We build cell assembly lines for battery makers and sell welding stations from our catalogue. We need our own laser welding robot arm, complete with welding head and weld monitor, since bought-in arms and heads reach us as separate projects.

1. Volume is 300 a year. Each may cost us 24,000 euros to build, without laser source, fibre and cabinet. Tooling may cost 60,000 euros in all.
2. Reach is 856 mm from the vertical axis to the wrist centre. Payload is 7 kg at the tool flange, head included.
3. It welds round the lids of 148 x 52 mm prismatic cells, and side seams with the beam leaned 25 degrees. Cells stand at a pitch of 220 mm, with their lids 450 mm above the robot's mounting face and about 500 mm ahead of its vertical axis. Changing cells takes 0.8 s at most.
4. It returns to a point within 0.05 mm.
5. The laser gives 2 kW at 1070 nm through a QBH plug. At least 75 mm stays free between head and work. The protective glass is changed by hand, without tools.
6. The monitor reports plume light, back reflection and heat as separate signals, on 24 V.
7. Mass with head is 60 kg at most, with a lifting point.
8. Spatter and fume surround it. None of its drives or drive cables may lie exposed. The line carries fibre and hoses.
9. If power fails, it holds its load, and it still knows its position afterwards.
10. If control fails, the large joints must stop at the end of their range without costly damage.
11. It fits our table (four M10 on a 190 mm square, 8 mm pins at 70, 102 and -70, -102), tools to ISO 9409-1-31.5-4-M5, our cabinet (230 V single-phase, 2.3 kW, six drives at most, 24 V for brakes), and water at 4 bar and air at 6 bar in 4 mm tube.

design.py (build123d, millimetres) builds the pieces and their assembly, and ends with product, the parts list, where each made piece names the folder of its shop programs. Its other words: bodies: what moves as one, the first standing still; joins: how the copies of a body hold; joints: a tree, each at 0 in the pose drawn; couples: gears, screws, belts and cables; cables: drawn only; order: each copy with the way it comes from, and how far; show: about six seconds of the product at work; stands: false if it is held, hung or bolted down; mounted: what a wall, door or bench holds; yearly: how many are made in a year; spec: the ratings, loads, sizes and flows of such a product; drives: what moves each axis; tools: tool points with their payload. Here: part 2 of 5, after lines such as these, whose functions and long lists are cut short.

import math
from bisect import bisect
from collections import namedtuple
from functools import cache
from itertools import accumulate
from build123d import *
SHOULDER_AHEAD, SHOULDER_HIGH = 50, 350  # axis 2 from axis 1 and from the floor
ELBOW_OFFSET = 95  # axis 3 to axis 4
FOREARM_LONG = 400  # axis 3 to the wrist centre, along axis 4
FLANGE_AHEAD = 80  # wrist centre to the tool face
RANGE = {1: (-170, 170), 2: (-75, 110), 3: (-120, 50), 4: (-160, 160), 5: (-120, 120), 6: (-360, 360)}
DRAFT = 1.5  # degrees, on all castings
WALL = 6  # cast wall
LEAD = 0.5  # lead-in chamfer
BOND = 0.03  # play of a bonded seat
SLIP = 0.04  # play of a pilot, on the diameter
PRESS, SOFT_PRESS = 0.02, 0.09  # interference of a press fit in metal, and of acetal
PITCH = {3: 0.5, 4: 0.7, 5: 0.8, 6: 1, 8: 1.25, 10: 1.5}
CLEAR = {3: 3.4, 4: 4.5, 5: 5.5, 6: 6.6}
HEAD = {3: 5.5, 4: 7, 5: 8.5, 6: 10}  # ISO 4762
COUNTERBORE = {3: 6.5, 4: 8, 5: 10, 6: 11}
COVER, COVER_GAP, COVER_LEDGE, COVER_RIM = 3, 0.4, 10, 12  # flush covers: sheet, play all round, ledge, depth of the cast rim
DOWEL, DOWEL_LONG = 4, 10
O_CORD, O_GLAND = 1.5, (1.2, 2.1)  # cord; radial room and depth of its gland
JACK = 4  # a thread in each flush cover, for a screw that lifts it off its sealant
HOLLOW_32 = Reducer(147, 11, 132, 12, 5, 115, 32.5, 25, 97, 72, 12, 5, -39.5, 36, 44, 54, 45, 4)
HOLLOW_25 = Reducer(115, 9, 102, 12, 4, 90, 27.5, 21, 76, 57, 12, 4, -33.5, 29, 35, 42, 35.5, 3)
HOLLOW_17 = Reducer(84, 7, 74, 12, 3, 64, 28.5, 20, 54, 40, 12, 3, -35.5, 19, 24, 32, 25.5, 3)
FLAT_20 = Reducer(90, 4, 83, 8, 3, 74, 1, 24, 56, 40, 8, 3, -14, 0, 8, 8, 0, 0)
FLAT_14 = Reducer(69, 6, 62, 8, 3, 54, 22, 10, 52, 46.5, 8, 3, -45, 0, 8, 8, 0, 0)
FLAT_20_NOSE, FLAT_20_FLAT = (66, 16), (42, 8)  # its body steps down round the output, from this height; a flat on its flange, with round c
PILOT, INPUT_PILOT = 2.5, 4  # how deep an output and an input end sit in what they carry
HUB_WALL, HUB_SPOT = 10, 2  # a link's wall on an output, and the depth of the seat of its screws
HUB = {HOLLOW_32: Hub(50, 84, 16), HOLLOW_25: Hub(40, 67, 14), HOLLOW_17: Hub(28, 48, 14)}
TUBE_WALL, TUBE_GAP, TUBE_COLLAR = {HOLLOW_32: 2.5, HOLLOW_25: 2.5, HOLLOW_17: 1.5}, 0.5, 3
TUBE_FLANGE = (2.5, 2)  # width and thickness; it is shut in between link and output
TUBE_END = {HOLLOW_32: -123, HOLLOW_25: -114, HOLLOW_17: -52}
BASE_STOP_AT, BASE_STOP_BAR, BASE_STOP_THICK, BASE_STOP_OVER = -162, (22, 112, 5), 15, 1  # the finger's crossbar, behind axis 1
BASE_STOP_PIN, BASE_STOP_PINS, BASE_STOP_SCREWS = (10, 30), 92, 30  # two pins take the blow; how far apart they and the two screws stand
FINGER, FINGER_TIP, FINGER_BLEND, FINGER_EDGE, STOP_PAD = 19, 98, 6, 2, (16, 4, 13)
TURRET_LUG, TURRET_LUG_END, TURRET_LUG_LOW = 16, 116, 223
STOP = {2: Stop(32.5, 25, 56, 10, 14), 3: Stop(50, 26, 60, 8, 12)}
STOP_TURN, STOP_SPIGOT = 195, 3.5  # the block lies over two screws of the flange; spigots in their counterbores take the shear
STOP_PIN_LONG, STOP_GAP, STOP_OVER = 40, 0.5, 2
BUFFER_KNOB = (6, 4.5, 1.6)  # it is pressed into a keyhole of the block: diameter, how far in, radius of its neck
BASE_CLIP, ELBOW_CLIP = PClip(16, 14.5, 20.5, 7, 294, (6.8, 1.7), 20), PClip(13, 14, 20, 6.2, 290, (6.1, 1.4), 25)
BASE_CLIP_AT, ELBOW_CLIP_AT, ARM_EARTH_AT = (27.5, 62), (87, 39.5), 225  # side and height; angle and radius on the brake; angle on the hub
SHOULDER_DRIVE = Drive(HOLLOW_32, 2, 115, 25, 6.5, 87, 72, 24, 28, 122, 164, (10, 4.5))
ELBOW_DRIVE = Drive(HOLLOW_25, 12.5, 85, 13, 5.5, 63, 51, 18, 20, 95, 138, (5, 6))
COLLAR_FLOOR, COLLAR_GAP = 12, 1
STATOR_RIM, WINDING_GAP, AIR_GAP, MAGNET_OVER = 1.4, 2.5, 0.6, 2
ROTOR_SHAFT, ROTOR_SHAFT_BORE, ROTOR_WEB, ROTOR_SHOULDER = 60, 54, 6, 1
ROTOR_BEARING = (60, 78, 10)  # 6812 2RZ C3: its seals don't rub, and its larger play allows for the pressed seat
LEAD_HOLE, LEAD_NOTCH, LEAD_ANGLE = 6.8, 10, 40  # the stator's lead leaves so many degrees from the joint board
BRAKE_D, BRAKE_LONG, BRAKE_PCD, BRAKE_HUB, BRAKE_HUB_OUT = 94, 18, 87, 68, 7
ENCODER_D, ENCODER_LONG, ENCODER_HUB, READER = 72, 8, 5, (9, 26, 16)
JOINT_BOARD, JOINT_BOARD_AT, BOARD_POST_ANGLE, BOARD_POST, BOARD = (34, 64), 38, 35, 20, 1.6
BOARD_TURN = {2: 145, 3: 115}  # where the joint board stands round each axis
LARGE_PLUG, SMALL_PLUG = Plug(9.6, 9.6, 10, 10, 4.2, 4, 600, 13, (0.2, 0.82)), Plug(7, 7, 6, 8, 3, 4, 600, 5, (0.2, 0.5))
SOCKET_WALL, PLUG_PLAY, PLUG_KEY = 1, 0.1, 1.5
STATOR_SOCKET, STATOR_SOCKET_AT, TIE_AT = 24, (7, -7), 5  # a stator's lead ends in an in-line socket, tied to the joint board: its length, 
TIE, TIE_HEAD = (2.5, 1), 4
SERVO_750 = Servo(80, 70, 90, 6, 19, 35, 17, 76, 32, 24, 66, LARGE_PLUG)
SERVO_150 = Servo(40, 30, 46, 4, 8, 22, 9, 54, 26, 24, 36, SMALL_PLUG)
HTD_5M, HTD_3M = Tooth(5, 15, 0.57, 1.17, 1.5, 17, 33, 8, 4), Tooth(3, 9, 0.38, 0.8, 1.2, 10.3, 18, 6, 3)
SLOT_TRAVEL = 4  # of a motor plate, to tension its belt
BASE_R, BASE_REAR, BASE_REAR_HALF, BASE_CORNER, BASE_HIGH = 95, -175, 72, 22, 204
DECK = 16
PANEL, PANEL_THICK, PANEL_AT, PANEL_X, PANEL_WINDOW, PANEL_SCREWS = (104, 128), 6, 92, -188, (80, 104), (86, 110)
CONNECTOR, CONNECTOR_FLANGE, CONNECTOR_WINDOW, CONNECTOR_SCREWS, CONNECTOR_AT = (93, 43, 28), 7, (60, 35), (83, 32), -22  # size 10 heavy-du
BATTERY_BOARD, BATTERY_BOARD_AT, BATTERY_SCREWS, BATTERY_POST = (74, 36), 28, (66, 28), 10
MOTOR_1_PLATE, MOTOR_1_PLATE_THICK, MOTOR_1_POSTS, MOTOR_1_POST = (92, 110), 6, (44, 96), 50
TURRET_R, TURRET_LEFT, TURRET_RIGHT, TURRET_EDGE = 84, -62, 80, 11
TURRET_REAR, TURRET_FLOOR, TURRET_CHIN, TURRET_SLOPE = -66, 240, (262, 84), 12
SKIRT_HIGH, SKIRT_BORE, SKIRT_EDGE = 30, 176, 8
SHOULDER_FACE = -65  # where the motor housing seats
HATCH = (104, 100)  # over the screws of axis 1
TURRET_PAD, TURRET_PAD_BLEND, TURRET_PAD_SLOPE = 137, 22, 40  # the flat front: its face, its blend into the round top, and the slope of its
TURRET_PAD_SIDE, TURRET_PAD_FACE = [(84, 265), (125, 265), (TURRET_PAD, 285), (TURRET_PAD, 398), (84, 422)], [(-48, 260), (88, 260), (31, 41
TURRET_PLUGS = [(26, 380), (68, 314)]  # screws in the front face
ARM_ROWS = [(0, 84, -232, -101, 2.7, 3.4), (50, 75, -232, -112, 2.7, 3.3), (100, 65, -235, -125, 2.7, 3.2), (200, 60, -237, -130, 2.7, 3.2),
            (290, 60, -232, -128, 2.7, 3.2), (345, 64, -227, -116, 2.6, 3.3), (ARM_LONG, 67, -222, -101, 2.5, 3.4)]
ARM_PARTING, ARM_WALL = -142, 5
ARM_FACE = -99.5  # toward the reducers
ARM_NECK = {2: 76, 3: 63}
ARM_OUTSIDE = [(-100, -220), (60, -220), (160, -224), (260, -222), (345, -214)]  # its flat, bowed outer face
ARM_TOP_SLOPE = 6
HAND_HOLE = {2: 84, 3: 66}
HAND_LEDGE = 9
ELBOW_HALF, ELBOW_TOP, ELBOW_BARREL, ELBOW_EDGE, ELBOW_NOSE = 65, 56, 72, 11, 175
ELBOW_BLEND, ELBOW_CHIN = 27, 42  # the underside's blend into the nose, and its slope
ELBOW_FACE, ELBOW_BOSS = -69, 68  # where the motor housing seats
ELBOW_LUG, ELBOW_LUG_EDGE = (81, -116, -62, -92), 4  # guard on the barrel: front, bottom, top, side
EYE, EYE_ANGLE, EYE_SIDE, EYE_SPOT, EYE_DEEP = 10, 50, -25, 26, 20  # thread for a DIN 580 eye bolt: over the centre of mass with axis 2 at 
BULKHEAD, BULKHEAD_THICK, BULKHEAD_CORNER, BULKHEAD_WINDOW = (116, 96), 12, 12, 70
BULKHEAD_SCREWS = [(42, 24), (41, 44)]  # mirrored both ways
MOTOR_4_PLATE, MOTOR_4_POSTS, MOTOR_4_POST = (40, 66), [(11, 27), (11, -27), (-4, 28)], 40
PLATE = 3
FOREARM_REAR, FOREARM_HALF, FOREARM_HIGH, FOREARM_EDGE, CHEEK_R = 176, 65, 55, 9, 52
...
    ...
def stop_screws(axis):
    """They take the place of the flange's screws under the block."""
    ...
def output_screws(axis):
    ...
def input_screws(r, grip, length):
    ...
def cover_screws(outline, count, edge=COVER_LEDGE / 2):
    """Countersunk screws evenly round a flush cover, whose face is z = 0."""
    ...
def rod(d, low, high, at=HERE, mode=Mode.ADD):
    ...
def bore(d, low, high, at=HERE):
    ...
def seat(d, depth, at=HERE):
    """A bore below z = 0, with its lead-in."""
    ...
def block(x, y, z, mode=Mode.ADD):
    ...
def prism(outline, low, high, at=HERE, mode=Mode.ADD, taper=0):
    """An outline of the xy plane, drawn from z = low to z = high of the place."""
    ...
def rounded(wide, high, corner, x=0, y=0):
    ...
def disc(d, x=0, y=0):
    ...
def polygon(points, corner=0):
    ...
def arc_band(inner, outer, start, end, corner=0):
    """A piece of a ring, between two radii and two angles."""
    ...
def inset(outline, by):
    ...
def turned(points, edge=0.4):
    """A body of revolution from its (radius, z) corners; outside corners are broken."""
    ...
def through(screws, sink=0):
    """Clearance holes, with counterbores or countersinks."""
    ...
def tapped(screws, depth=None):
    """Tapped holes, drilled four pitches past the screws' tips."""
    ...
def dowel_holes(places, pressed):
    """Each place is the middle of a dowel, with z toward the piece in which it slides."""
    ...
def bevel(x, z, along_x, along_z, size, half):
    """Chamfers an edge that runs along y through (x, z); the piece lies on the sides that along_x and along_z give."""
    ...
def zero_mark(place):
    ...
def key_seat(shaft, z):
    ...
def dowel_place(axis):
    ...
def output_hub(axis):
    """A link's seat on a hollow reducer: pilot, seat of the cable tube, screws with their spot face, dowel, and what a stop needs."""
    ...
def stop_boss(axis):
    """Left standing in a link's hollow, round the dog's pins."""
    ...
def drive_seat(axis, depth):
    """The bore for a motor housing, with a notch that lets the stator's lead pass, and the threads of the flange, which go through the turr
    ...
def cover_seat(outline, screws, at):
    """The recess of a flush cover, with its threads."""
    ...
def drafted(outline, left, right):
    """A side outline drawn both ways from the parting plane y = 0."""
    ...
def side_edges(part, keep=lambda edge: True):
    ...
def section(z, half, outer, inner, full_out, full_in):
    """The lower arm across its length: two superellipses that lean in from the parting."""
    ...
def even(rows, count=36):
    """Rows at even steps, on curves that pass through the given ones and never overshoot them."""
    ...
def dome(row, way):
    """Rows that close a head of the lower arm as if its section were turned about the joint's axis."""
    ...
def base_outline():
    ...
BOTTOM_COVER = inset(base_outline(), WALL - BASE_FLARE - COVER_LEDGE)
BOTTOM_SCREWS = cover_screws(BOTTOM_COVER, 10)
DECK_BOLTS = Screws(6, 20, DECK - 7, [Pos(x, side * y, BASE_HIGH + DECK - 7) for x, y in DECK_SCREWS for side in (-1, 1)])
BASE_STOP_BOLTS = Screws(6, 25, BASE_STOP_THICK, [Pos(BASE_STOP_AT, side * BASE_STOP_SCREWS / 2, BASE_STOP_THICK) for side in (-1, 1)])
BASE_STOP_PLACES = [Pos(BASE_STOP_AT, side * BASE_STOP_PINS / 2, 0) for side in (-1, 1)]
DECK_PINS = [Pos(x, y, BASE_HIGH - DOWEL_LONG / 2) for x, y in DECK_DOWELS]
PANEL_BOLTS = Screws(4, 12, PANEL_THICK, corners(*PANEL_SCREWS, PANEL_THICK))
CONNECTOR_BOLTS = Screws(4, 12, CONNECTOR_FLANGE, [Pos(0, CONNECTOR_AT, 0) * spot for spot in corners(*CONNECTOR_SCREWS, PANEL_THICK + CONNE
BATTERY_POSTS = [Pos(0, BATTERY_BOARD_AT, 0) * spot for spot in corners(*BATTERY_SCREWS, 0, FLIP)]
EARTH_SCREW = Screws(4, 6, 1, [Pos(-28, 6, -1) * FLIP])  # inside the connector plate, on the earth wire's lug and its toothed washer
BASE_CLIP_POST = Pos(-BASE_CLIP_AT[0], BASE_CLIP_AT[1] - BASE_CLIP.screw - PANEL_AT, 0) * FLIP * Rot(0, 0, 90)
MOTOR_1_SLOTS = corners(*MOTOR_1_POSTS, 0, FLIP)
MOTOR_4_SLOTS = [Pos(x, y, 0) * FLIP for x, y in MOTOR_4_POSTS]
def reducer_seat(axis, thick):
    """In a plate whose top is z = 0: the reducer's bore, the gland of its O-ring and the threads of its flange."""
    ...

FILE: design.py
def make_deck():
    own = SEAT[1].inverse()
    with BuildPart() as deck:
        prism(base_outline(), -DECK, 0)
        chamfer(deck.faces().sort_by(Axis.Z)[-1].edges(), 1)
        reducer_seat(1, DECK)
        zero_mark(MARKS[1][0])
        bore(BASE_STOP_PIN[0] - PRESS, -DECK, 0, BASE_STOP_PLACES)
        tapped(BASE_STOP_BOLTS, DECK)
        through(moved(own, DECK_BOLTS), DECK)
        bore(DOWEL + PRESS, 0, DOWEL_LONG + 2, [own * pin for pin in DECK_PINS])
        bore(5, -DECK, -3, [Pos(-APART[1], 0, 0) * spot for spot in corners(*MOTOR_1_POSTS)])
    return deck.part


def make_stop_finger():
    """Its flanks taper, so that the lug meets each pad square on."""
    flank, slope = TURRET_LUG / 2 + STOP_PAD[1], math.tan(math.radians(180 - RANGE[1][1] - BASE_STOP_OVER))
    tip = (LUG_MEETS[0] * Pos(FINGER_TIP, flank, 0)).position
    half = [(tip.X, tip.Y), (tip.X - (FINGER / 2 - tip.Y) / slope, FINGER / 2), (BASE_STOP_AT, FINGER / 2)]
    with BuildPart() as finger:
        with BuildSketch() as outline:
            add(rounded(*BASE_STOP_BAR, BASE_STOP_AT))
            Polygon(*half, *((x, -y) for x, y in half[::-1]), align=None)
            fillet(outline.vertices().sort_by_distance((BASE_STOP_AT, 0, 0))[:2], FINGER_BLEND)
            fillet(outline.vertices().group_by(Axis.X)[-1], FINGER_EDGE)
        extrude(amount=BASE_STOP_THICK)
        bore(BASE_STOP_PIN[0] + PRESS, 0, BASE_STOP_THICK, BASE_STOP_PLACES)
        through(BASE_STOP_BOLTS)
    return finger.part


@cache
def make_stop_pad():
    with BuildPart() as pad:
        prism(rounded(*STOP_PAD[:2], 0.5), 0, STOP_PAD[2])
    return pad.part


def jack_place(outline):
    """Over the ledge, half way between two screws."""
    spot = outline.outer_wire().offset_2d(-COVER_LEDGE / 2).position_at(0)
    return Pos(round(spot.X, 1), round(spot.Y, 1), 0)


def flush_cover(outline, screws, jack=True):
    with BuildPart() as cover:
        prism(outline, -COVER, 0)
        through(screws)
        if jack:
            bore(JACK, -COVER, 0, jack_place(outline))
    return cover.part


def make_bottom_cover():
    return flush_cover(BOTTOM_COVER, BOTTOM_SCREWS)


def make_connector_plate():
    with BuildPart() as plate:
        prism(rounded(*PANEL, 5), 0, PANEL_THICK)
        prism(rounded(*CONNECTOR_WINDOW, 3, 0, CONNECTOR_AT), 0, PANEL_THICK, mode=Mode.SUBTRACT)
        through(PANEL_BOLTS)
        bore(3, -PANEL_THICK, 0, BATTERY_POSTS)
        bore(5, -PANEL_THICK, 0, BASE_CLIP_POST)
        for screws in (CONNECTOR_BOLTS, EARTH_SCREW):
            tapped(screws, PANEL_THICK)
    return plate.part


def motor_plate(size, thick, servo, slots, screw):
    """A sliding plate; z = 0 bears the motor's flange."""
    with BuildPart() as plate:
        with BuildSketch():
            RectangleRounded(*size, 3)
            Circle(servo.pilot / 2 + 0.15, mode=Mode.SUBTRACT)
            with PolarLocations(servo.pcd / 2, 4, 45):
                Circle(CLEAR[servo.screw] / 2, mode=Mode.SUBTRACT)
            with Locations(*[tuple(slot.position)[:2] for slot in slots]):
                SlotCenterToCenter(SLOT_TRAVEL, CLEAR[screw], mode=Mode.SUBTRACT)
        extrude(amount=thick)
    return plate.part


WRIST_SLOTS = [Pos(side * WRIST_PLATE_SLOTS / 2, 0, PLATE) for side in (-1, 1)]


def make_base_motor_plate():
    return motor_plate(MOTOR_1_PLATE, MOTOR_1_PLATE_THICK, SERVO_750, MOTOR_1_SLOTS, 5)


def make_elbow_motor_plate():
    return motor_plate(MOTOR_4_PLATE, PLATE, SERVO_150, MOTOR_4_SLOTS, 4)


def make_wrist_motor_plate():
    return motor_plate(WRIST_PLATE, PLATE, SERVO_150, WRIST_SLOTS, 4)


# ---- Turret
@cache
def turret_outline():
    front, top = SHOULDER_AHEAD + TURRET_R, SHOULDER_HIGH + TURRET_R
    rear_top = top - (SHOULDER_AHEAD - TURRET_REAR) * math.tan(math.radians(TURRET_SLOPE))
    with BuildSketch() as sketch:
        with BuildLine():
            Polyline((SHOULDER_AHEAD, top), (TURRET_REAR, rear_top), (TURRET_REAR, TURRET_FLOOR), (TURRET_CHIN[1], TURRET_FLOOR), (front, TURRET_CHIN[0]),
                     (front, SHOULDER_HIGH))
            RadiusArc((front, SHOULDER_HIGH), (SHOULDER_AHEAD, top), -TURRET_R)
        make_face()
        fillet([v for v in sketch.vertices() if abs(v.Y - SHOULDER_HIGH) > 1], 20)
    return sketch.face()


def pad_outline():
    with BuildSketch() as sketch:
        Polygon(*TURRET_PAD_SIDE, align=None)
        fillet(sketch.vertices().group_by(Axis.X)[-1], TURRET_PAD_BLEND)
    return sketch.face()


def turret_pad():
    with BuildPart() as pad:
        drafted(pad_outline(), TURRET_LEFT + 1, TURRET_RIGHT - 1)
        fillet(side_edges(pad.part, lambda edge: edge.center().X > TURRET_PAD_SIDE[0][0] + 1 and edge.center().Z > TURRET_PAD_SIDE[0][1] + 3), TURRET_EDGE - 1)
        prism(polygon(TURRET_PAD_FACE), TURRET_PAD, SHOULDER_AHEAD, AHEAD, Mode.INTERSECT, -TURRET_PAD_SLOPE)
    return pad.part


def lid_outline(outline, by, corner=16):
    """A side cover inside an outline, with corners that a cutter can follow."""
    return inset(inset(outline, by + corner), -corner)


def mirrored(outline):
    """A side outline as seen from the right."""
    return outline.mirror(Plane.YZ)


TURRET_LID = mirrored(lid_outline(turret_outline(), TURRET_EDGE + 4))
TURRET_LID_SCREWS = cover_screws(TURRET_LID, 8)
TURRET_LID_PLACE = Pos(0, TURRET_RIGHT, 0) * RIGHT * Rot(0, 0, 180)
HATCH_COVER = rounded(*HATCH, 22)
HATCH_SCREWS = cover_screws(HATCH_COVER, 6)
PLUG_SCREW = Screws(6, 10, 0, [Pos(TURRET_PAD - 8, y, z) * AHEAD for y, z in TURRET_PLUGS])


@cache
def turret_body():
    skirt_low = SEAT[1].position.Z + COLLAR_GAP
    top = skirt_low + SKIRT_HIGH
    with BuildPart() as body:
        drafted(turret_outline(), TURRET_LEFT, TURRET_RIGHT)
        fillet(side_edges(body.part), TURRET_EDGE)
        add(turret_pad())
        drafted(polygon([(BASE_R - WALL, TURRET_LUG_LOW), (TURRET_LUG_END, TURRET_LUG_LOW), (TURRET_LUG_END, TURRET_CHIN[0]), (BASE_R - WALL, TURRET_CHIN[0])], 3),
                -TURRET_LUG / 2, TURRET_LUG / 2)
        prism(disc(SHOULDER_DRIVE.collar - 1, SHOULDER_AHEAD, SHOULDER_HIGH), 30, -SHOULDER_FACE, LEFT, taper=DRAFT)
        turned([(0, skirt_low), (BASE_R, skirt_low), (BASE_R, top - SKIRT_EDGE), (BASE_R - SKIRT_EDGE, top), (0, top + SKIRT_EDGE)], 0)
    return body.part


@cache
def turret_room():
    floor = SEAT[1].position.Z + HOLLOW_32.high + HUB_WALL + HUB_SPOT
    with BuildPart() as room:
        drafted(inset(turret_outline(), WALL), SHOULDER_FACE + 14, TURRET_RIGHT - COVER_RIM)
        fillet(side_edges(room.part), WALL)
        drafted(inset(pad_outline(), WALL + 1), TURRET_PAD_FACE[0][0] + WALL, TURRET_PAD_FACE[2][0])
        block((-200, 200), (-200, 200), (0, floor), Mode.SUBTRACT)
        prism(rounded(HATCH[0] + 20, 200, 5), -COVER_RIM, 20, HATCH_PLACE, Mode.SUBTRACT)
        rod(22, -13, 0, PLUG_SCREW.places, Mode.SUBTRACT)
        prism(inset(TURRET_LID, COVER_LEDGE), -COVER_RIM - 2, 1, TURRET_LID_PLACE)
        prism(inset(HATCH_COVER, COVER_LEDGE - 2), -COVER_RIM - 8, 5, HATCH_PLACE)
    return room.part


def make_turret():
    with BuildPart() as turret:
        add(turret_body())
        add(turret_room(), mode=Mode.SUBTRACT)
        bore(SKIRT_BORE, 0, HOLLOW_32.high - PILOT, SEAT[1])
        output_hub(1)
        drive_seat(2, 20)
        cover_seat(TURRET_LID, TURRET_LID_SCREWS, TURRET_LID_PLACE)
        cover_seat(HATCH_COVER, HATCH_SCREWS, HATCH_PLACE)
        bore(COUNTERBORE[6], 0, 12, PLUG_SCREW.places)
        tapped(PLUG_SCREW)
    return turret.part


def make_turret_cover():
    return flush_cover(TURRET_LID, TURRET_LID_SCREWS)


def make_hatch_cover():
    return flush_cover(HATCH_COVER, HATCH_SCREWS)


# ---- Lower arm
HAND_COVER = {k: disc(d + 2 * HAND_LEDGE) for k, d in HAND_HOLE.items()}
ARM_EARTH = Screws(4, 8, 1, [OUT[2] * Rot(0, 0, ARM_EARTH_AT) * Pos(HOLLOW_32.out_pcd / 2, 0, HOLLOW_32.high + HUB_WALL + 1) * Rot(0, 0, 180)])
HAND_SCREWS = {k: Screws(3, 8, COVER, ring(d + HAND_LEDGE - 1, 4, 0, 45), "ISO10642") for k, d in HAND_HOLE.items()}


def arm_loft(wall):
    rows = [(z, half - wall, outer + wall, inner - wall, *full) for z, half, outer, inner, *full in ARM_ROWS]
    slope = math.tan(math.radians(ARM_TOP_SLOPE))
    bow = [(y + wall, z) for z, y in ARM_OUTSIDE]
    top = (bow[-1][0] + 150 * slope, bow[-1][1] + 150)
    with BuildPart() as body:
        add(Solid.make_loft([section(*row) for row in even([*dome(rows[0], -1), *rows, *dome(rows[-1], 1)])]))
        with BuildSketch(Plane.YZ):
            with BuildLine():
                Spline(*bow[1:], tangents=[(0, 1), (slope, 1)])
                Polyline(bow[-1], top, (-300, top[1]), (-300, bow[0][1]), bow[0], bow[1])
            make_face()
        extrude(amount=100, both=True, mode=Mode.SUBTRACT)
    return body.part


@cache
def arm_body(stock=0):
    with BuildPart() as body:
        add(arm_loft(0))
        for axis, radius in ARM_NECK.items():
            prism(disc(2 * radius, 0, OUT[axis].position.Z), -ARM_PARTING - 5, -ARM_FACE - stock, LEFT, taper=DRAFT)
    return body.part


@cache
def arm_room():
    floor = ARM_FACE - PILOT - HUB_WALL - HUB_SPOT
    with BuildPart() as room:
        add(arm_loft(ARM_WALL))
        block((-100, 100), (floor, 0), (-100, 500), Mode.SUBTRACT)
        for axis, hole in HAND_HOLE.items():
            rod(hole + 2 * HAND_LEDGE + 4, -COVER_RIM, 5, HAND_PLACE[axis], Mode.SUBTRACT)
            rod(hole, -COVER_RIM - 8, 6, Pos(HAND_PLACE[axis].position) * LEFT)
            rod(HUB[REDUCER[axis]].seat + 6, -floor, -ARM_PARTING, Pos(0, 0, OUT[axis].position.Z) * LEFT)
            stop_boss(axis)
    return room.part


def make_lower_arm():
    with BuildPart() as arm:
        add(arm_body())
        add(arm_room(), mode=Mode.SUBTRACT)
        for axis in (2, 3):
            output_hub(axis)
            cover_seat(HAND_COVER[axis], HAND_SCREWS[axis], HAND_PLACE[axis])
        tapped(ARM_EARTH, HUB_WALL)
    return arm.part


def make_shoulder_cover():
    return flush_cover(HAND_COVER[2], HAND_SCREWS[2])


def make_upper_cover():
    return flush_cover(HAND_COVER[3], HAND_SCREWS[3])


# ---- Elbow housing
@cache
def elbow_outline(nose=ELBOW_NOSE):
    back = ELBOW_TOP + ELBOW_OFFSET  # radius of the round back
    chin = math.radians(ELBOW_CHIN)
    touch = (ELBOW_BARREL * math.sin(chin), -ELBOW_OFFSET - ELBOW_BARREL * math.cos(chin))
    throat = (touch[0] + (-ELBOW_TOP - touch[1]) / math.tan(chin), -ELBOW_TOP)
    with BuildSketch() as sketch:
        with BuildLine():
            Polyline(touch, throat, (nose + 40, -ELBOW_TOP), (nose + 40, ELBOW_TOP), (back - ELBOW_BARREL, ELBOW_TOP))
            RadiusArc((back - ELBOW_BARREL, ELBOW_TOP), (-ELBOW_BARREL, -ELBOW_OFFSET), -back)
            ThreePointArc((-ELBOW_BARREL, -ELBOW_OFFSET), (0, -ELBOW_OFFSET - ELBOW_BARREL), touch)
        make_face()
        fillet(sketch.vertices().sort_by_distance((*throat, 0))[0], ELBOW_BLEND)
    return sketch.face()


def elbow_part(outline, end):
    """What lies behind x = end."""
    with BuildSketch() as sketch:
        add(outline)
        with Locations((end, 0)):
            Rectangle(200, 400, align=(Align.MIN, Align.CENTER), mode=Mode.SUBTRACT)
    return sketch.face()


BULKHEAD_BACK = SEAT[4].position.X - BULKHEAD_THICK
ELBOW_LID = mirrored(lid_outline(elbow_part(elbow_outline(), BULKHEAD_BACK - 5), ELBOW_EDGE + 4))
ELBOW_LID_SCREWS = cover_screws(ELBOW_LID, 8)
ELBOW_LID_PLACE = Pos(0, ELBOW_HALF, 0) * RIGHT * Rot(0, 0, 180)
EYE_PLACE = Pos(ELBOW_TOP + ELBOW_OFFSET - ELBOW_BARREL, EYE_SIDE, -ELBOW_OFFSET) * Rot(0, -EYE_ANGLE, 0) * Pos(0, 0, ELBOW_TOP + ELBOW_OFFSET - 3)
EYE_PLUG = Screws(EYE, 10, 0, [EYE_PLACE], "ISO4026")
BULKHEAD_BOLTS = Screws(4, 20, BULKHEAD_THICK, [spot for high, wide in BULKHEAD_SCREWS for spot in corners(2 * wide, 2 * high)])


def elbow_guard():
    front, low, high, side = ELBOW_LUG
    outline = rounded(30, high - low, 7, front - 15, (high + low) / 2)
    with BuildPart() as guard:
        prism(inset(outline, -ELBOW_LUG_EDGE), 40, ELBOW_HALF - 2, LEFT, taper=DRAFT)
        extrude(guard.faces().sort_by(Axis.Y)[0], amount=ELBOW_LUG_EDGE + 2, taper=45)
        prism(outline, 45, -side, LEFT, taper=DRAFT)
        fillet(guard.faces().sort_by(Axis.Y)[0].edges(), ELBOW_LUG_EDGE)
    return guard.part


@cache
def elbow_body(stock=0):
    with BuildPart() as body:
        drafted(elbow_outline(), -ELBOW_HALF, ELBOW_HALF)
        fillet(side_edges(body.part, lambda edge: edge.center().X < ELBOW_NOSE + 30), ELBOW_EDGE)
        if not stock:
            block((ELBOW_NOSE, 300), (-100, 100), (-100, 100), Mode.SUBTRACT)
        prism(disc(2 * ELBOW_BOSS + 1, 0, -ELBOW_OFFSET), 45, stock - ELBOW_FACE, LEFT, taper=DRAFT)
        add(elbow_guard())
    return body.part


@cache
def elbow_room():
    with BuildPart() as room:
        drafted(inset(elbow_outline(), ARM_WALL), ARM_WALL - ELBOW_HALF, ELBOW_HALF - COVER_RIM)
        fillet(side_edges(room.part, lambda edge: edge.center().X < ELBOW_NOSE + 20), WALL)
        block((BULKHEAD_BACK - 13, 300), (-100, 100), (-100, 100), Mode.SUBTRACT)
        rod(HOLLOW_25.pcd + 16, -COLLAR_FLOOR - 15, 0, SEAT[3], Mode.SUBTRACT)
        rod(EYE_SPOT + 2, -ARM_WALL, 0, EYE_PLACE, Mode.SUBTRACT)
        rod(2 * EYE, -EYE_DEEP, 0, EYE_PLACE, Mode.SUBTRACT)
        prism(inset(ELBOW_LID, COVER_LEDGE), -COVER_RIM - 2, 1, ELBOW_LID_PLACE)
        prism(rounded(BULKHEAD[0] - 4, BULKHEAD_WINDOW - 4, 10), -BULKHEAD_THICK - 20, -BULKHEAD_THICK + 3, SEAT[4])
    return room.part


def make_elbow_housing():
    with BuildPart() as elbow:
        add(elbow_body())
        add(elbow_room(), mode=Mode.SUBTRACT)
        bore(ELBOW_DRIVE.collar + 2, -COLLAR_FLOOR, 20, SEAT[3])
        drive_seat(3, 16)
        cover_seat(ELBOW_LID, ELBOW_LID_SCREWS, ELBOW_LID_PLACE)
        prism(rounded(BULKHEAD[0] + 0.1, BULKHEAD[1] + 0.1, BULKHEAD_CORNER), -BULKHEAD_THICK, 20, SEAT[4], Mode.SUBTRACT)
        prism(rounded(BULKHEAD[0] + 0.1, BULKHEAD_WINDOW, 6.5), -BULKHEAD_THICK - 26, -BULKHEAD_THICK, SEAT[4], Mode.SUBTRACT)
        tapped(moved(SEAT[4], BULKHEAD_BOLTS))
        bore(EYE_SPOT, 0, 4, EYE_PLACE)
        tapped(EYE_PLUG, EYE_DEEP)
        zero_mark(MARKS[4][0])
    return elbow.part


def make_elbow_cover():
    return flush_cover(ELBOW_LID, ELBOW_LID_SCREWS)


def make_bulkhead():
    with BuildPart() as plate:
        prism(rounded(*BULKHEAD, BULKHEAD_CORNER), -BULKHEAD_THICK, 0)
        chamfer(plate.faces().sort_by(Axis.Z)[0].edges(), LEAD)
        reducer_seat(4, BULKHEAD_THICK)
        through(BULKHEAD_BOLTS)
        bore(4, -BULKHEAD_THICK, 0, [Pos(-APART[4] - x, -y, 0) for x, y in MOTOR_4_POSTS])
    return plate.part


# ---- Forearm
@cache
def forearm_outline(rear):
    """The side view, from x = rear to the cheeks' round ends."""
    high = CHEEK_R + (FOREARM_HIGH - CHEEK_R) * (FOREARM_LONG - rear) / (FOREARM_LONG - FOREARM_STEP)
    with BuildSketch() as sketch:
        with BuildLine():
            Polyline((FOREARM_LONG, CHEEK_R), (rear, high), (rear, -high), (FOREARM_LONG, -CHEEK_R))
            ThreePointArc((FOREARM_LONG, -CHEEK_R), (FOREARM_LONG + CHEEK_R, 0), (FOREARM_LONG, CHEEK_R))
        make_face()
    return sketch.face()


def cheek(side):
    return Pos(FOREARM_LONG, side * FOREARM_SIDE, 0) * (RIGHT if side > 0 else LEFT)


SIDE_BOLTS = Screws(4, 16, SIDE_COVER_SEAT, [Pos(x, -FOREARM_SIDE - SIDE_COVER_SEAT, z) * LEFT for x, z in SIDE_COVER_SCREWS])
RETAINER_BOLTS = Screws(3, 8, RETAINER[2], ring(RETAINER_PCD, 4, RETAINER[2], 22.5))
RETAINER_PLACE = Pos(FOREARM_LONG, -SEAT_6, 0) * LEFT
HUMP_OUTLINE = rounded(*HUMP, HUMP_CORNER, *HUMP_AT)
RECESS = {5: flange_outline(FLAT_20, RECESS_PLAY), 6: disc(RETAINER[0] + 2 * RECESS_PLAY)}
PLATE_BOLTS = Screws(4, 10, PLATE, WRIST_SLOTS)
DRESS_PLACES = [Pos(DRESS_THREADS[0], 0, 0) * spot for spot in corners(*DRESS_THREADS[1:3], -FOREARM_HIGH, FLIP)]


@cache
def forearm_body(stock=0):
    """The stock lies on the covers' seats and the rear face."""
    lean = math.tan(math.radians(DRAFT))
    half, high = FOREARM_HALF, FOREARM_HIGH
    cuff = polygon([(half + 0.5, 0), (half + 0.5 - high * lean, high), (high * lean - half - 0.5, high), (-half - 0.5, 0), (high * lean - half - 0.5, -high),
                    (half + 0.5 - high * lean, -high)], FOREARM_EDGE + 1)
    gap, (knee, scoop) = rounded(200, 2 * FORK_HALF, FORK_CORNER, FORK_ROOT + 100), FORK_SCOOP
    with BuildPart() as body:
        prism(forearm_outline(FOREARM_STEP), -FOREARM_SIDE - stock, FOREARM_SIDE + stock, LEFT)
        prism(cuff, FOREARM_REAR - stock, FOREARM_STEP + stock, AHEAD)
        for way in (-1, 1):
            loft([Pos(-back, 0, way * z) * (inset(gap, -z * lean) if z else gap) for z, back in ((0, 0), (knee, 0), (knee + 24, scoop))], True, mode=Mode.SUBTRACT)
    return body.part


@cache
def forearm_room():
    rear, high = FOREARM_REAR + PILOT + HUB_WALL + HUB_SPOT, 2 * (CHEEK_R - ARM_WALL)
    bay_rear = MOTOR_BAY_X - MOTOR_BAY[0] / 2
    with BuildPart() as room:
        prism(rounded(2 * (FOREARM_HALF - 7), high, 8), rear, FOREARM_STEP - WALL, AHEAD)
        prism(rounded(2 * (FOREARM_SIDE - WALL), high - 16, 8), rear, bay_rear - WALL, AHEAD)
        prism(rounded(2 * (WRIST_MOTOR_FACE - BAY_WALL), high, 5), rear, FORK_ROOT - WALL, AHEAD)
        for way in (-1, 1):
            bevel(FORK_ROOT - WALL, way * high / 2, -1, -way, FORK_SCOOP[1], FORK_HALF)
        prism(rounded(MOTOR_WINDOW, MOTOR_BAY[1] - 4, 4, MOTOR_BAY_X), -FOREARM_SIDE - 6, FOREARM_SIDE + 6, LEFT)
        rod(FORK_HOLE, FORK_ROOT - WALL - 1, FORK_ROOT + 3, AHEAD)
    return room.part

def make_forearm():
    with BuildPart() as forearm:
        add(forearm_body())
        add(forearm_room(), mode=Mode.SUBTRACT)
        output_hub(4)
        for axis, side, floor, hole in ((5, 1, SEAT_5, FLAT_20.body + SLIP), (6, -1, SEAT_6, FORK_BEARING[1] + BOND)):
            prism(RECESS[axis], floor - FOREARM_SIDE, 0, cheek(side), Mode.SUBTRACT)
            seat(hole, 10, cheek(side) * Pos(0, 0, floor - FOREARM_SIDE))
            prism(rounded(*MOTOR_BAY, 6, MOTOR_BAY_X), WRIST_MOTOR_FACE, FOREARM_SIDE, WRIST_SIDE[axis] * RIGHT, Mode.SUBTRACT)
            prism(rounded(MOTOR_WINDOW + 4, MOTOR_BAY[1], 4, MOTOR_BAY_X), 25, WRIST_MOTOR_FACE, WRIST_SIDE[axis] * RIGHT, Mode.SUBTRACT)
            prism(rounded(*LEAD_WINDOW, 4, LEAD_WINDOW_X, -WRIST_MOTOR_Z), FOREARM_SIDE - WALL - 1, FOREARM_SIDE, WRIST_SIDE[axis] * RIGHT, Mode.SUBTRACT)
            tapped(moved(MOTOR_AT[axis], PLATE_BOLTS), BAY_WALL + 1)
            tapped(moved(WRIST_SIDE[axis], SIDE_BOLTS))
        tapped(moved(SEAT[5], flange_screws(5)), 8)
        tapped(moved(RETAINER_PLACE, RETAINER_BOLTS), 8)
        bore(5, -DRESS_THREADS[3], 0, DRESS_PLACES)
        zero_mark(MARKS[5][0])
    return forearm.part


@cache
def side_cover_outline():
    with BuildSketch() as outline:
        add(forearm_outline(FOREARM_STEP + SIDE_COVER_GAP))
        fillet(outline.vertices().group_by(Axis.X)[0], FOREARM_EDGE + 1)
    return outline.face()


@cache
def side_cover_body():
    with BuildPart() as body:
        prism(side_cover_outline(), FOREARM_SIDE, FOREARM_HALF, LEFT, taper=DRAFT)
        fillet(body.faces().sort_by(Axis.Y)[0].edges(), FOREARM_EDGE - 1)
        prism(inset(HUMP_OUTLINE, -1), FOREARM_HALF - SIDE_COVER_WALL, FOREARM_HALF + HUMP_HIGH, LEFT, taper=HUMP_DRAFT)
        fillet(body.faces().sort_by(Axis.Y)[0].edges(), SIDE_COVER_WALL)
        prism(inset(HUMP_OUTLINE, -2 * HUMP_FOOT + 1), FOREARM_HALF - HUMP_FOOT, FOREARM_HALF + HUMP_FOOT + 1, LEFT, taper=45)
    return body.part


@cache
def side_cover_room():
    roof = FOREARM_HALF - SIDE_COVER_WALL
    with BuildPart() as room:
        prism(inset(side_cover_outline(), SIDE_COVER_WALL + 0.3), FOREARM_SIDE, roof, LEFT, taper=DRAFT)
        fillet(room.faces().sort_by(Axis.Y)[0].edges(), FOREARM_EDGE - SIDE_COVER_WALL)
        for x, z in SIDE_COVER_SCREWS:
            prism(disc(SIDE_COVER_BOSS, x, z), FOREARM_SIDE, FOREARM_HALF, LEFT, Mode.SUBTRACT, -DRAFT)
        prism(inset(HUMP_OUTLINE, SIDE_COVER_WALL - 1), roof - 1, roof + HUMP_HIGH, LEFT, taper=HUMP_DRAFT)
    return room.part


def side_notch(x, z):
    """A screw's seat, open to the cover's edge."""
    wide = COUNTERBORE[SIDE_BOLTS.size]
    with BuildSketch() as sketch:
        SlotCenterToCenter(wide, wide)
    return Pos(x, z) * Rot(0, 0, math.copysign(90, z) if z else 0) * Pos(wide / 2, 0) * sketch.face()


SIDE_NOTCHES = [side_notch(*spot) for spot in SIDE_COVER_SCREWS]
RELIEFS = list(zip(PULLEY_RELIEF, (Pos(FOREARM_LONG, 0, 0) * LEFT, Pos(MOTOR_BAY_X, 0, WRIST_MOTOR_Z) * LEFT)))
RELIEF_FLOOR = WRIST_BELT + pulley_long(HTD_3M) / 2 + PULLEY_GAP


def make_side_cover():
    with BuildPart() as cover:
        add(side_cover_body())
        add(side_cover_room(), mode=Mode.SUBTRACT)
        for d, place in RELIEFS:
            bore(d, FOREARM_SIDE, RELIEF_FLOOR, place)
        through(SIDE_BOLTS)
        for notch in SIDE_NOTCHES:
            prism(notch, FOREARM_SIDE + SIDE_COVER_SEAT, FOREARM_HALF, LEFT, Mode.SUBTRACT)
    return cover.part


def make_bearing_retainer():
    with BuildPart() as retainer:
        rod(RETAINER[0], 0, RETAINER[2])
        bore(RETAINER[1], 0, RETAINER[2])
        through(RETAINER_BOLTS)
    return retainer.part


# ---- Wrist
TRUNNION_BOLTS = Screws(3, 10, TRUNNION_THICK, ring(TRUNNION_PCD, 6, TRUNNION_SEAT + TRUNNION_THICK, 30))
WRIST_CAP_BOLTS = Screws(3, 20, WRIST_CAP, corners(*WRIST_CAP_SCREWS, WRIST_CAP), "ISO10642")
GREASE_PLUG = Screws(5, 5, 0, [Pos(GREASE_AT, 0, -WRIST_R) * FLIP], "ISO4026")
TOOL_BOLTS = Screws(5, 10, 2.7, ring(FLANGE_PCD, 4, FLANGE_FACE + 2.7, 45))
TOOL_PIN = Pos(0, FLANGE_PCD / 2, FLANGE_FACE - 5)


def make_wrist_housing():
    r5, r6 = FLAT_20, FLAT_14
    with BuildPart() as wrist:
        with BuildSketch(Plane.XZ):
            Circle(WRIST_R)
            Rectangle(WRIST_NOSE, 2 * WRIST_R, align=(Align.MIN, Align.CENTER))
        extrude(amount=WRIST_HALF, both=True)
        chamfer(side_edges(wrist.part, lambda edge: edge.center().X < WRIST_NOSE - 1), WRIST_CHAMFER)
        bore(r5.body + 2 * RECESS_PLAY, 0, FLAT_20_NOSE[1] + RECESS_PLAY, OUT[5])
        bore(FLAT_20_NOSE[0] + 2 * RECESS_PLAY, 0, r5.high - PILOT, OUT[5])
        seat(r5.out_d + SLIP, PILOT, OUT[5] * Pos(0, 0, r5.high - PILOT) * FLIP)
        through(moved(OUT[5], output_screws(5)))
        bore(DOWEL + PRESS, DOWEL_LONG / 2, DOWEL_LONG + 2, OUT[5] * dowel_place(5))
        bore(TRUNNION_FLANGE + 2, TRUNNION_SEAT, WRIST_HALF, LEFT)
        bore(GEAR_ROOM, -GEAR_FLOOR, TRUNNION_SEAT, LEFT)
        seat(GEAR_ROOM + 2 * O_GLAND[0], O_GLAND[1], LEFT * Pos(0, 0, TRUNNION_SEAT))
        tapped(moved(LEFT, TRUNNION_BOLTS))
        bore(r6.body + SLIP, -r6.depth - 0.5, 0, SEAT[6])
        seat(r6.body + 2 * O_GLAND[0], O_GLAND[1], SEAT[6])
        bore(GEAR_WAY, 14, WRIST_NOSE, AHEAD)
        tapped(moved(SEAT[6], flange_screws(6)))
        tapped(moved(SEAT[6], WRIST_CAP_BOLTS))
        tapped(GREASE_PLUG, GREASE_THREAD)
        bore(GREASE_PLUG.size - PITCH[GREASE_PLUG.size], -GREASE_WAY, 0, GREASE_PLUG.places)
        zero_mark(MARKS[5][1])
    return wrist.part


def wrist_cap_outline():
    """The wrist's nose, with its sides bowed out round the reducer's flange."""
    side, top = (WRIST_HALF, WRIST_R - WRIST_CHAMFER), (WRIST_HALF - WRIST_CHAMFER, WRIST_R)
    with BuildSketch() as sketch:
        with BuildLine():
            ThreePointArc((side[0], -side[1]), (WRIST_HALF + WRIST_CAP_BULGE, 0), side)
            Polyline(side, top, (-top[0], top[1]), (-side[0], side[1]))
            ThreePointArc((-side[0], side[1]), (-WRIST_HALF - WRIST_CAP_BULGE, 0), (-side[0], -side[1]))
            Polyline((-side[0], -side[1]), (-top[0], -top[1]), (top[0], -top[1]), (side[0], -side[1]))
        make_face()
    return sketch.face()


def make_wrist_cap():
    with BuildPart() as cap:
        prism(wrist_cap_outline(), 0, WRIST_CAP)
        chamfer(cap.faces().sort_by(Axis.Z)[-1].edges(), WRIST_CAP_EDGE)
        for y in (-WRIST_R, WRIST_R):
            prism(polygon([(y, WRIST_CAP), (y - math.copysign(WRIST_CAP_NOSE, y), WRIST_CAP), (y, WRIST_CAP - WRIST_CAP_NOSE)]), -WRIST_R, WRIST_R, AHEAD, Mode.SUBTRACT)
        bore(FLAT_14.od + WRIST_CAP_GAP, 0, WRIST_CAP - WRIST_CAP_LID)
        bore(FLANGE_D + 2 * WRIST_CAP_GAP, 0, WRIST_CAP)
        through(WRIST_CAP_BOLTS)
        zero_mark(MARKS[6][0])
    return cap.part


def make_trunnion():
    flange, shoulder = TRUNNION_SEAT + TRUNNION_THICK, SEAT_6 - FORK_BEARING[2]
    spigot, neck, seat_r = (GEAR_ROOM - SLIP) / 2, (FORK_BEARING[0] + PRESS) / 2, MITRE_BEARING[1] / 2
    first, groove = MITRE_BEARINGS_AT[0], MITRE_BEARINGS_AT[1] + MITRE_BEARING[2]
    seal = first - 1 - SHAFT_SEAL[2]
    with BuildPart() as trunnion:
        turned([(MITRE_HUB / 2 + 2, TRUNNION_SEAT - 5), (spigot, TRUNNION_SEAT - 5), (spigot, TRUNNION_SEAT), (TRUNNION_FLANGE / 2, TRUNNION_SEAT),
                (TRUNNION_FLANGE / 2, flange), (neck + 0.8, flange), (neck + 0.8, shoulder), (neck, shoulder), (neck, SEAT_6), (seat_r + 5, SEAT_6),
                (seat_r + 5, TRUNNION_NOSE), (seat_r, TRUNNION_NOSE), (seat_r, first), (seat_r - 1, first), (seat_r - 1, first - 1),
                (SHAFT_SEAL[1] / 2, first - 1), (SHAFT_SEAL[1] / 2, seal), (MITRE_HUB / 2 + 2, seal)])
        bore(CIRCLIP[0], groove, groove + CIRCLIP[2])
        through(TRUNNION_BOLTS)
    return trunnion.part


MITRE_SEAT = MITRE_BEARING[0] + PRESS / 4  # ground to k5
MITRE_SHAFT_ENDS, MITRE_KEYS = (MITRE_BACK - 12, WRIST_BELT + 6.5), (MITRE_SCREW_AT, WRIST_BELT)


def make_mitre_shaft():
    r, (low, high) = MITRE_SEAT / 2, MITRE_SHAFT_ENDS
    collar = (MITRE_BEARINGS_AT[0] + MITRE_BEARING[2], MITRE_BEARINGS_AT[1])
    with BuildPart() as shaft:
        turned([(0, low), (r, low), (r, collar[0]), (r + 1, collar[0]), (r + 1, collar[1]), (r, collar[1]), (r, high), (0, high)])
        for z in MITRE_KEYS:
            key_seat(MITRE_BEARING[0], z)
    return shaft.part


def make_tool_flange():
    r, step = FLAT_14, FLANGE_FACE - FLANGE_STEP
    pilot, back = (r.out_d + SLIP) / 2, r.high - PILOT
    with BuildPart() as flange:
        turned([(0, r.high), (pilot, r.high), (pilot, back), (FLANGE_D / 2, back), (FLANGE_D / 2, step), (FLANGE_BOSS / 2, step), (FLANGE_BOSS / 2, FLANGE_FACE),
                (FLANGE_RECESS / 2, FLANGE_FACE), (FLANGE_RECESS / 2, step), (0, step)])
        screws = output_screws(6)
        through(screws)
        bore(HEAD[3] + 0.5, 0, 4, screws.places)
        tapped(TOOL_BOLTS, FLANGE_FACE - r.high)
        bore(FLANGE_PIN + PRESS, -2, DOWEL_LONG / 2, TOOL_PIN)  # 5 H7
        bore(DOWEL + PRESS, DOWEL_LONG / 2, DOWEL_LONG + 2, dowel_place(6))
        zero_mark(MARKS[6][1])
    return flange.part


# ---- Direct drives and cable tubes
def brake_screws():
    return Screws(3, 25, BRAKE_LONG, ring(BRAKE_PCD, 4, BRAKE_LONG, 0))


BOARD_POSTS = [Rot(0, 0, side * BOARD_POST_ANGLE) * Pos(BRAKE_PCD / 2, 0, BRAKE_LONG) for side in (-1, 1)]
READER_PLACE = Rot(0, 0, 135) * Pos(ENCODER_D / 2 + 0.5 + READER[0] / 2, 0, BRAKE_LONG)
BRAKE_KEY = 22.5  # from the brake's seat: one key drives brake hub and encoder ring
JOINT_EARTH = Screws(3, 6, 1, [Rot(0, 0, -50) * Pos(BRAKE_PCD / 2 - 2, 0, BRAKE_LONG + 1) * Rot(0, 0, -90)])  # on the back of the brake
ELBOW_CLIP_POST = Rot(0, 0, ELBOW_CLIP_AT[0]) * Pos(ELBOW_CLIP_AT[1], -ELBOW_CLIP.screw, BRAKE_LONG) * Rot(0, 0, -90)
READER_BOLTS = Screws(3, 20, READER[2], [READER_PLACE * Pos(-1, side * 9, READER[2]) for side in (-1, 1)])


def lead_place(axis):
    return Rot(0, 0, BOARD_TURN[axis] - LEAD_ANGLE) * Pos(0, 0, LEVELS[axis].bearing + 4) * AHEAD


def motor_housing(axis):
    drive, level = DRIVE[axis], LEVELS[axis]
    r = drive.reducer
    lip, (edge_long, edge_deep) = LIP[axis], drive.collar_edge
    pilot, stator, gland = (r.body + SLIP) / 2, (drive.stator + SLIP) / 2, r.body / 2 + O_GLAND[0]
    step = [(stator, -r.depth - 1), (pilot, -r.depth - 1)] if stator < pilot else []
    bearing = (ROTOR_BEARING[1] + PRESS) / 2
    with BuildPart() as housing:
        turned([(r.od / 2 + 1, lip), (drive.collar / 2 - edge_deep, lip), (drive.collar / 2, lip - edge_long), (drive.collar / 2, -COLLAR_FLOOR),
                (drive.neck / 2, -COLLAR_FLOOR), (drive.neck / 2, level.end), (bearing, level.end), (bearing, level.bearing),
                (stator - STATOR_RIM, level.bearing), (stator - STATOR_RIM, level.stack_end),
                (stator, level.stack_end), *step, (pilot, -O_GLAND[1]), (gland, -O_GLAND[1]), (gland, 0), (r.od / 2 + 1, 0)], LEAD)
        bore(CLEAR[r.screw], -COLLAR_FLOOR, 0, ring(r.pcd, r.count, 0))
        tapped(moved(HOUSING[axis].inverse() * BRAKE[axis], brake_screws()))
        bore(LEAD_HOLE, stator - 6, drive.neck, lead_place(axis))
        zero_mark(MARKS[axis][0])
    return housing.part


def make_shoulder_motor_housing():
    return motor_housing(2)


def make_elbow_motor_housing():
    return motor_housing(3)


def rotor_shaft(axis):
    drive, level = DRIVE[axis], LEVELS[axis]
    r = drive.reducer
    nose, web, pilot = r.low + INPUT_PILOT, r.low - ROTOR_WEB, (r.in_d + SLIP) / 2
    rotor, shaft, inside = drive.rotor_bore / 2 - 0.015, (ROTOR_SHAFT + PRESS) / 2, ROTOR_SHAFT_BORE / 2
    if rotor > shaft:  # the magnet ring comes from behind
        outside = [(rotor + 2, nose), (rotor + 2, level.stack + MAGNET_OVER), (rotor, level.stack + MAGNET_OVER), (rotor, level.bearing + 2),
                   (shaft + ROTOR_SHOULDER, level.bearing + 2)]
        hollow = [(inside, web)]
    else:  # from the front
        behind = level.stack_end - MAGNET_OVER
        outside = [(rotor, nose), (rotor, behind), (shaft + ROTOR_SHOULDER, behind)]
        hollow = [(inside, behind - 5), (pilot + 0.5, behind - 5), (pilot + 0.5, web)]
    with BuildPart() as part:
        turned([(pilot, nose), *outside, (shaft + ROTOR_SHOULDER, level.bearing), (shaft, level.bearing), (shaft, level.shaft_end), (inside, level.shaft_end),
                *hollow, (r.bore / 2 + 0.5, web), (r.bore / 2 + 0.5, r.low), (pilot, r.low)])
        through(input_screws(r, ROTOR_WEB, 10))
        key_seat(ROTOR_SHAFT, level.end - BRAKE_KEY)
    return part.part


def make_shoulder_rotor_shaft():
    return rotor_shaft(2)


def make_elbow_rotor_shaft():
    return rotor_shaft(3)


def tube_bore(r):
    return r.bore - 2 * (TUBE_GAP + TUBE_WALL[r])


def cable_tube(r):
    """Pressed into the link on the output, it keeps the cables off the spinning input shaft."""
    outer, hub, top = r.bore / 2 - TUBE_GAP, (HUB[r].hole + SOFT_PRESS) / 2, r.high + HUB_WALL
    inner, flange, under, over = tube_bore(r) / 2, HUB[r].hole / 2 + TUBE_FLANGE[0], r.high + 0.1, r.high + TUBE_FLANGE[1]
    with BuildPart() as tube:
        turned([(inner, TUBE_END[r]), (outer, TUBE_END[r]), (outer, under), (flange, under), (flange, over), (hub, over), (hub, top + TUBE_COLLAR),
                (inner + 3, top + TUBE_COLLAR), (inner, top - 3)])
    return tube.part


def make_large_cable_tube():
    return cable_tube(HOLLOW_32)


def make_middle_cable_tube():
    return cable_tube(HOLLOW_25)


def make_small_cable_tube():
    return cable_tube(HOLLOW_17)


def stop_band(axis, start, end):
    """Dog, buffers and block lie on one ring, between the reducer's body and the collar."""
    return arc_band(REDUCER[axis].body / 2 + STOP_GAP, REDUCER[axis].od / 2, start, end)


def buffer_outline(axis, press=0):
    """From the block's end to where the dog meets it; x looks at the block's middle."""
    stop, (d, deep, neck) = STOP[axis], BUFFER_KNOB
    end = 180 - (RANGE[axis][1] - RANGE[axis][0] + stop.dog) / 2 - STOP_OVER
    aside = math.sqrt(((d + press) / 2 + neck) ** 2 - (deep - neck) ** 2)
    waist = aside * (d + press) / (d + press + 2 * neck), deep - (deep - neck) * (d + press) / (d + press + 2 * neck)
    with BuildSketch() as knob:
        Polygon((-aside, 0), (-aside, -neck), (-waist[0], -waist[1]), (waist[0], -waist[1]), (aside, -neck), (aside, 0), align=None)
        with Locations((-aside, -neck), (aside, -neck)):
            Circle(neck, mode=Mode.SUBTRACT)
        with Locations((0, -deep)):
            Circle((d + press) / 2)
    with BuildSketch() as sketch:
        add(stop_band(axis, stop.block / 2, end))
        add(Rot(0, 0, stop.block / 2) * Pos(REDUCER[axis].pcd / 2, 0, 0) * knob.sketch)
    return sketch.face()


def stop_block(axis):
    """An arc on the reducer's flange, with a keyhole for a buffer in each end."""
    r, screws, half = REDUCER[axis], stop_screws(axis), STOP[axis].block / 2
    with BuildPart() as stop:
        prism(stop_band(axis, -half, half), r.flange, LIP[axis])
        for place in BUFFER_PLACES[axis]:
            prism(buffer_outline(axis), -r.flange, r.flange, STOP_PLACE.inverse() * place, Mode.SUBTRACT)
        rod(COUNTERBORE[r.screw] - SLIP, r.flange - STOP_SPIGOT, r.flange, [Pos(tuple(place.position)[:2]) for place in screws.places])
        through(screws, r.flange)
    return stop.part


def stop_buffer(axis):
    half = (LIP[axis] - REDUCER[axis].flange) / 2
    with BuildPart() as buffer:
        prism(buffer_outline(axis, SOFT_PRESS), -half, half)
    return buffer.part


def stop_dog(axis):
    """It lies on the face of the lower arm, pressed onto two pins."""
    stop, thick = STOP[axis], LIP[axis] + COLLAR_GAP - REDUCER[axis].flange - STOP_GAP
    with BuildPart() as dog:
        prism(stop_band(axis, -stop.dog / 2, stop.dog / 2), 0, thick)
        bore(stop.pin - PRESS, 0, thick, DOG_PINS[axis])
    return dog.part


def make_large_stop_block():
    return stop_block(2)


def make_small_stop_block():
    return stop_block(3)


@cache
def make_large_stop_buffer():
    return stop_buffer(2)


@cache
def make_small_stop_buffer():
    return stop_buffer(3)


def make_large_stop_dog():
    return stop_dog(2)


def make_small_stop_dog():
    return stop_dog(3)


# ---- Boards
JOINT_BOARD_HOLES = [(round(post.position.X - JOINT_BOARD_AT, 2), round(post.position.Y, 2)) for post in BOARD_POSTS]
BATTERY_BOARD_HOLES = [tuple(spot.position)[:2] for spot in corners(*BATTERY_SCREWS)]
SENSOR_BOARD_HOLES = [(spot.position.X - SENSOR_BOARD_AT[0], spot.position.Y - SENSOR_BOARD_AT[1]) for spot in pairs(*SENSOR_SCREWS)]
BOARD_HOLE, BOARD_CORNER = 3.2, 2
HOLDER_AT, HOLDER_PEGS, HOLDER_PEG = (0, 4), (23.24, -6), 2.64  # Keystone 2460 AA holder
JOINT_PLUGS = {"signal": (-12.5, -3), "brake": (-12.5, -19), "encoder": (-12.5, 16)}  # on the joint board, which carries nothing over 24 V
TIE_HOLES = [(STATOR_SOCKET_AT[0] + side * (LARGE_PLUG.wide / 2 + SOCKET_WALL + TIE[1] / 2), TIE_AT) for side in (-1, 1)]


def board(size, holes):
    with BuildPart() as part:
        prism(rounded(*size, BOARD_CORNER), 0, BOARD)
        bore(BOARD_HOLE, 0, BOARD, [Pos(x, y, 0) for x, y in holes])
    return part.part


def make_joint_board():
    return board(JOINT_BOARD, JOINT_BOARD_HOLES + TIE_HOLES)


def make_battery_board():
    with BuildPart() as part:
        add(board(BATTERY_BOARD, BATTERY_BOARD_HOLES))
        bore(HOLDER_PEG, 0, BOARD, [Pos(HOLDER_AT) * Rot(0, 0, turn) * Pos(HOLDER_PEGS) for turn in (0, 180)])
    return part.part


def make_sensor_board():
    return board(SENSOR_BOARD, SENSOR_BOARD_HOLES)


# ---- Welding head
TOOL_FACE = Pos(-FLANGE_AHEAD - ADAPTER - HEAD_DEEP / 2, 0, 0) * OUT[6]  # the tool flange's frame, seen from the head
ADAPTER_BOLTS = Screws(5, 16, ADAPTER, [Pos(-HEAD_DEEP / 2 - ADAPTER, 0, 0) * BEHIND * spot for spot in corners(*ADAPTER_SCREWS)])
HOLDER_BOLTS = Screws(3, 10, HOLDER, [HEAD_LEFT * spot for spot in pairs(*HOLDER_SCREWS, z=HOLDER)], "ISO7380")
WATER_BOLTS = Screws(3, 10, 4, [Pos(0, side * 7.5, 4) for side in (-1, 1)])
WATER_FITTINGS = [Pos(side * WATER_PORTS / 2, WATER_BLOCK[1] / 2, WATER_BLOCK[2] / 2) * RIGHT for side in (-1, 1)]
WATER_PLUG = Pos(-WATER_BLOCK[0] / 2, 0, WATER_BLOCK[2] / 2) * BEHIND
STACK_BOLTS = Screws(4, 40, DRAWER_HOUSING + FOOT_BLOCK - 5, [Pos(x, side * y, STACK_LOW + 5) * FLIP for x, y in STACK_SCREWS for side in (-1, 1)])
THUMB_BOLTS = Screws(3, 12, 12 - THUMB_THREAD, [AHEAD * spot for spot in pairs(THUMB_SCREWS, HEAD_LOW - DRAWER_HIGH / 2, z=HEAD_DEEP / 2 - THUMB_SUNK)], "thumb")
NOZZLE_BOLTS = Screws(3, 40, NOZZLE_HIGH - 4, corners(*NOZZLE_SCREWS, NOZZLE_LOW + 4, FLIP))
JET_BOLTS = Screws(3, 20, JET_BLOCK[1] - JET_SUNK, [LEFT * spot for spot in pairs(JET_SCREWS, JET_AT, z=NOZZLE / 2 + JET_BLOCK[1] - JET_SUNK)])
JET_FITTINGS = [Pos(side * JET_PORTS / 2, -NOZZLE / 2 - JET_BLOCK[1] / 2 - 1, NOZZLE_LOW + JET_BLOCK[2]) for side in (1, -1)]
BARREL_BOLTS = Screws(3, 12, BARREL_SEAT, ring(BARREL_PCD, 4, BARREL_SEAT, BARREL_TURN))
SLEEVE_LOCK = Screws(4, 4, 0, [Pos(-SLEEVE_THREAD / 2 - 4, 0, 0) * BEHIND], "ISO4026")  # brass, on a thread of the sleeve
SLEEVE_LOCKS = [Pos(0, 0, BARREL[-1][1] - 6), Pos(0, 0, 6)]  # in the barrel, and in the fibre socket
LINK_LEFT_BOLTS = Screws(3, 10, LINK_FLANGE, [Pos(0, HEAD_WIDE / 2 + LINK_FLANGE, 0) * RIGHT * Rot(0, 0, 180) * spot for spot in pairs(*LINK_LEFT_SCREWS)])
LINK_RIGHT_BOLTS = Screws(3, 10, LINK_FLANGE, [Pos(0, LINK_END - LINK_FLANGE, 0) * LEFT * spot for spot in pairs(*LINK_RIGHT_SCREWS)])
FOLD_BOLTS = Screws(3, 8, HOLDER, [Pos(0, CORNER_END + HOLDER, 0) * RIGHT * Rot(0, 0, 180) * spot for spot in pairs(*FOLD_SCREWS)], "ISO7380")
MONITOR_BOLTS = Screws(3, 30, 25, [spot * FLIP for spot in pairs(*MONITOR_SCREWS, z=CASE_LOW - 25)])
CASE_BOLTS = Screws(3, 8, CASE_SHEET, [Pos(-CASE_HALF - CASE_SHEET, y, z) * BEHIND for y, z in CASE_SCREWS], "ISO7380")
STRIP_BOLTS = Screws(3, 10, 2 * CASE_SHEET, [Pos(CASE_HALF + 2 * CASE_SHEET, STRIP_AT[0], STRIP_AT[1] + side * STRIP_SCREWS / 2) * AHEAD for side in (-1, 1)],
                     "ISO7380")
OPTICS_BOLTS = Screws(3, 35, CASE_HALF - CASE_FRONT - OPTICS[0], [Pos(OPTICS[0], y, z) * BEHIND for y, z in OPTICS_SCREWS])
SENSOR_POSTS = [Pos(0, OPTICS[2], 0) * RIGHT * Rot(0, 0, 180) * spot for spot in pairs(*SENSOR_SCREWS)]
LAMP_PLACES = [Pos(CASE_HALF + CASE_SHEET, y, z) * AHEAD for y, z in LAMPS]
PLUG_PLACES = [Pos(x, y, CASE_TOP) for x, y in PLUGS]
FILTER_PLACES = [Pos(0, OPTICS[2], z) * RIGHT for z in CHANNELS]
FILTER_SEATS = [FILTER_DEEP, FILTER_DEEP + ATTENUATOR, FILTER_DEEP]
FIELD_PLACES = [place * Pos(0, 0, FILTER_THICK - FILTER_DEEP + FIELD_SPACER[1]) for place in FILTER_PLACES]  # the tops of the spacers
FLUTE_FROM, FLUTE_PLACES = 7, ring(CAP_D + CAP_FLUTE[0] - 2 * CAP_FLUTE[1], CAP_FLUTES, 0, 10)
MIRROR_PLACE = Rot(45, 0, 0)
CLIP_PLACES = [MIRROR_PLACE * Rot(0, 0, turn) * Pos(MIRROR_WEDGE[0] / 2, 0, 0) * BEHIND for turn in (0, 180)]
CLIP_BOLT = Screws(3, 6, CLIP_SHEET, [Pos(0, CLIP_SCREW_AT, -CLIP_SHEET) * FLIP], "ISO7380")
CORNER_COVER_PLACE = Pos(0, 0, CORNER_LOW - COVER) * Rot(0, 180, 0)
CORNER_COVER_BOLTS = Screws(3, 8, COVER, pairs(*CORNER_COVER_SCREWS), "ISO10642")
TRAY_TOP, TRAY_LOW, TRAY_NOSE = HEAD_LOW - 2 * DRAWER_PLAY, HEAD_LOW - DRAWER_TRAY, DRAWER_END + 1  # the seal presses the tray onto the slot's floor
WINDOW_TOP = HEAD_LOW - WINDOW_SEAL[1]
TRAP_PLACE = Pos(0, TRAP_FLOOR, 0) * RIGHT

HEAD_DOWELS = {  # the piece that they are pressed into, and their places
    "adapter": ("Adapter-1", [Pos(-HEAD_DEEP / 2, 0, side * ADAPTER_DOWELS / 2) * AHEAD for side in (-1, 1)]),
    "housing": ("Head body-1", [Pos(STACK_DOWELS[0], side * STACK_DOWELS[1], HEAD_LOW) * FLIP for side in (-1, 1)]),
    "foot": ("Foot block-1", [Pos(STACK_DOWELS[0], side * STACK_DOWELS[1], HEAD_LOW - DRAWER_HOUSING) for side in (-1, 1)]),
    "nozzle": ("Nozzle-1", [Pos(NOZZLE_DOWELS[0], side * NOZZLE_DOWELS[1], STACK_LOW) for side in (-1, 1)]),
    "link": ("Head body-1", [Pos(side * LINK_DOWELS / 2, HEAD_WIDE / 2, 0) * RIGHT for side in (-1, 1)]),
    "corner": ("Corner block-1", [Pos(side * LINK_DOWELS / 2, LINK_END, 0) * LEFT for side in (-1, 1)]),
}


def head_dowels(pressed=(), sliding=()):
    for name in (*pressed, *sliding):
        dowel_holes(HEAD_DOWELS[name][1], name in pressed)


def head_outline():
    with BuildSketch() as sketch:
        Rectangle(HEAD_DEEP, HEAD_WIDE)
        chamfer(sketch.vertices(), HEAD_CHAMFER)
    return sketch.face()
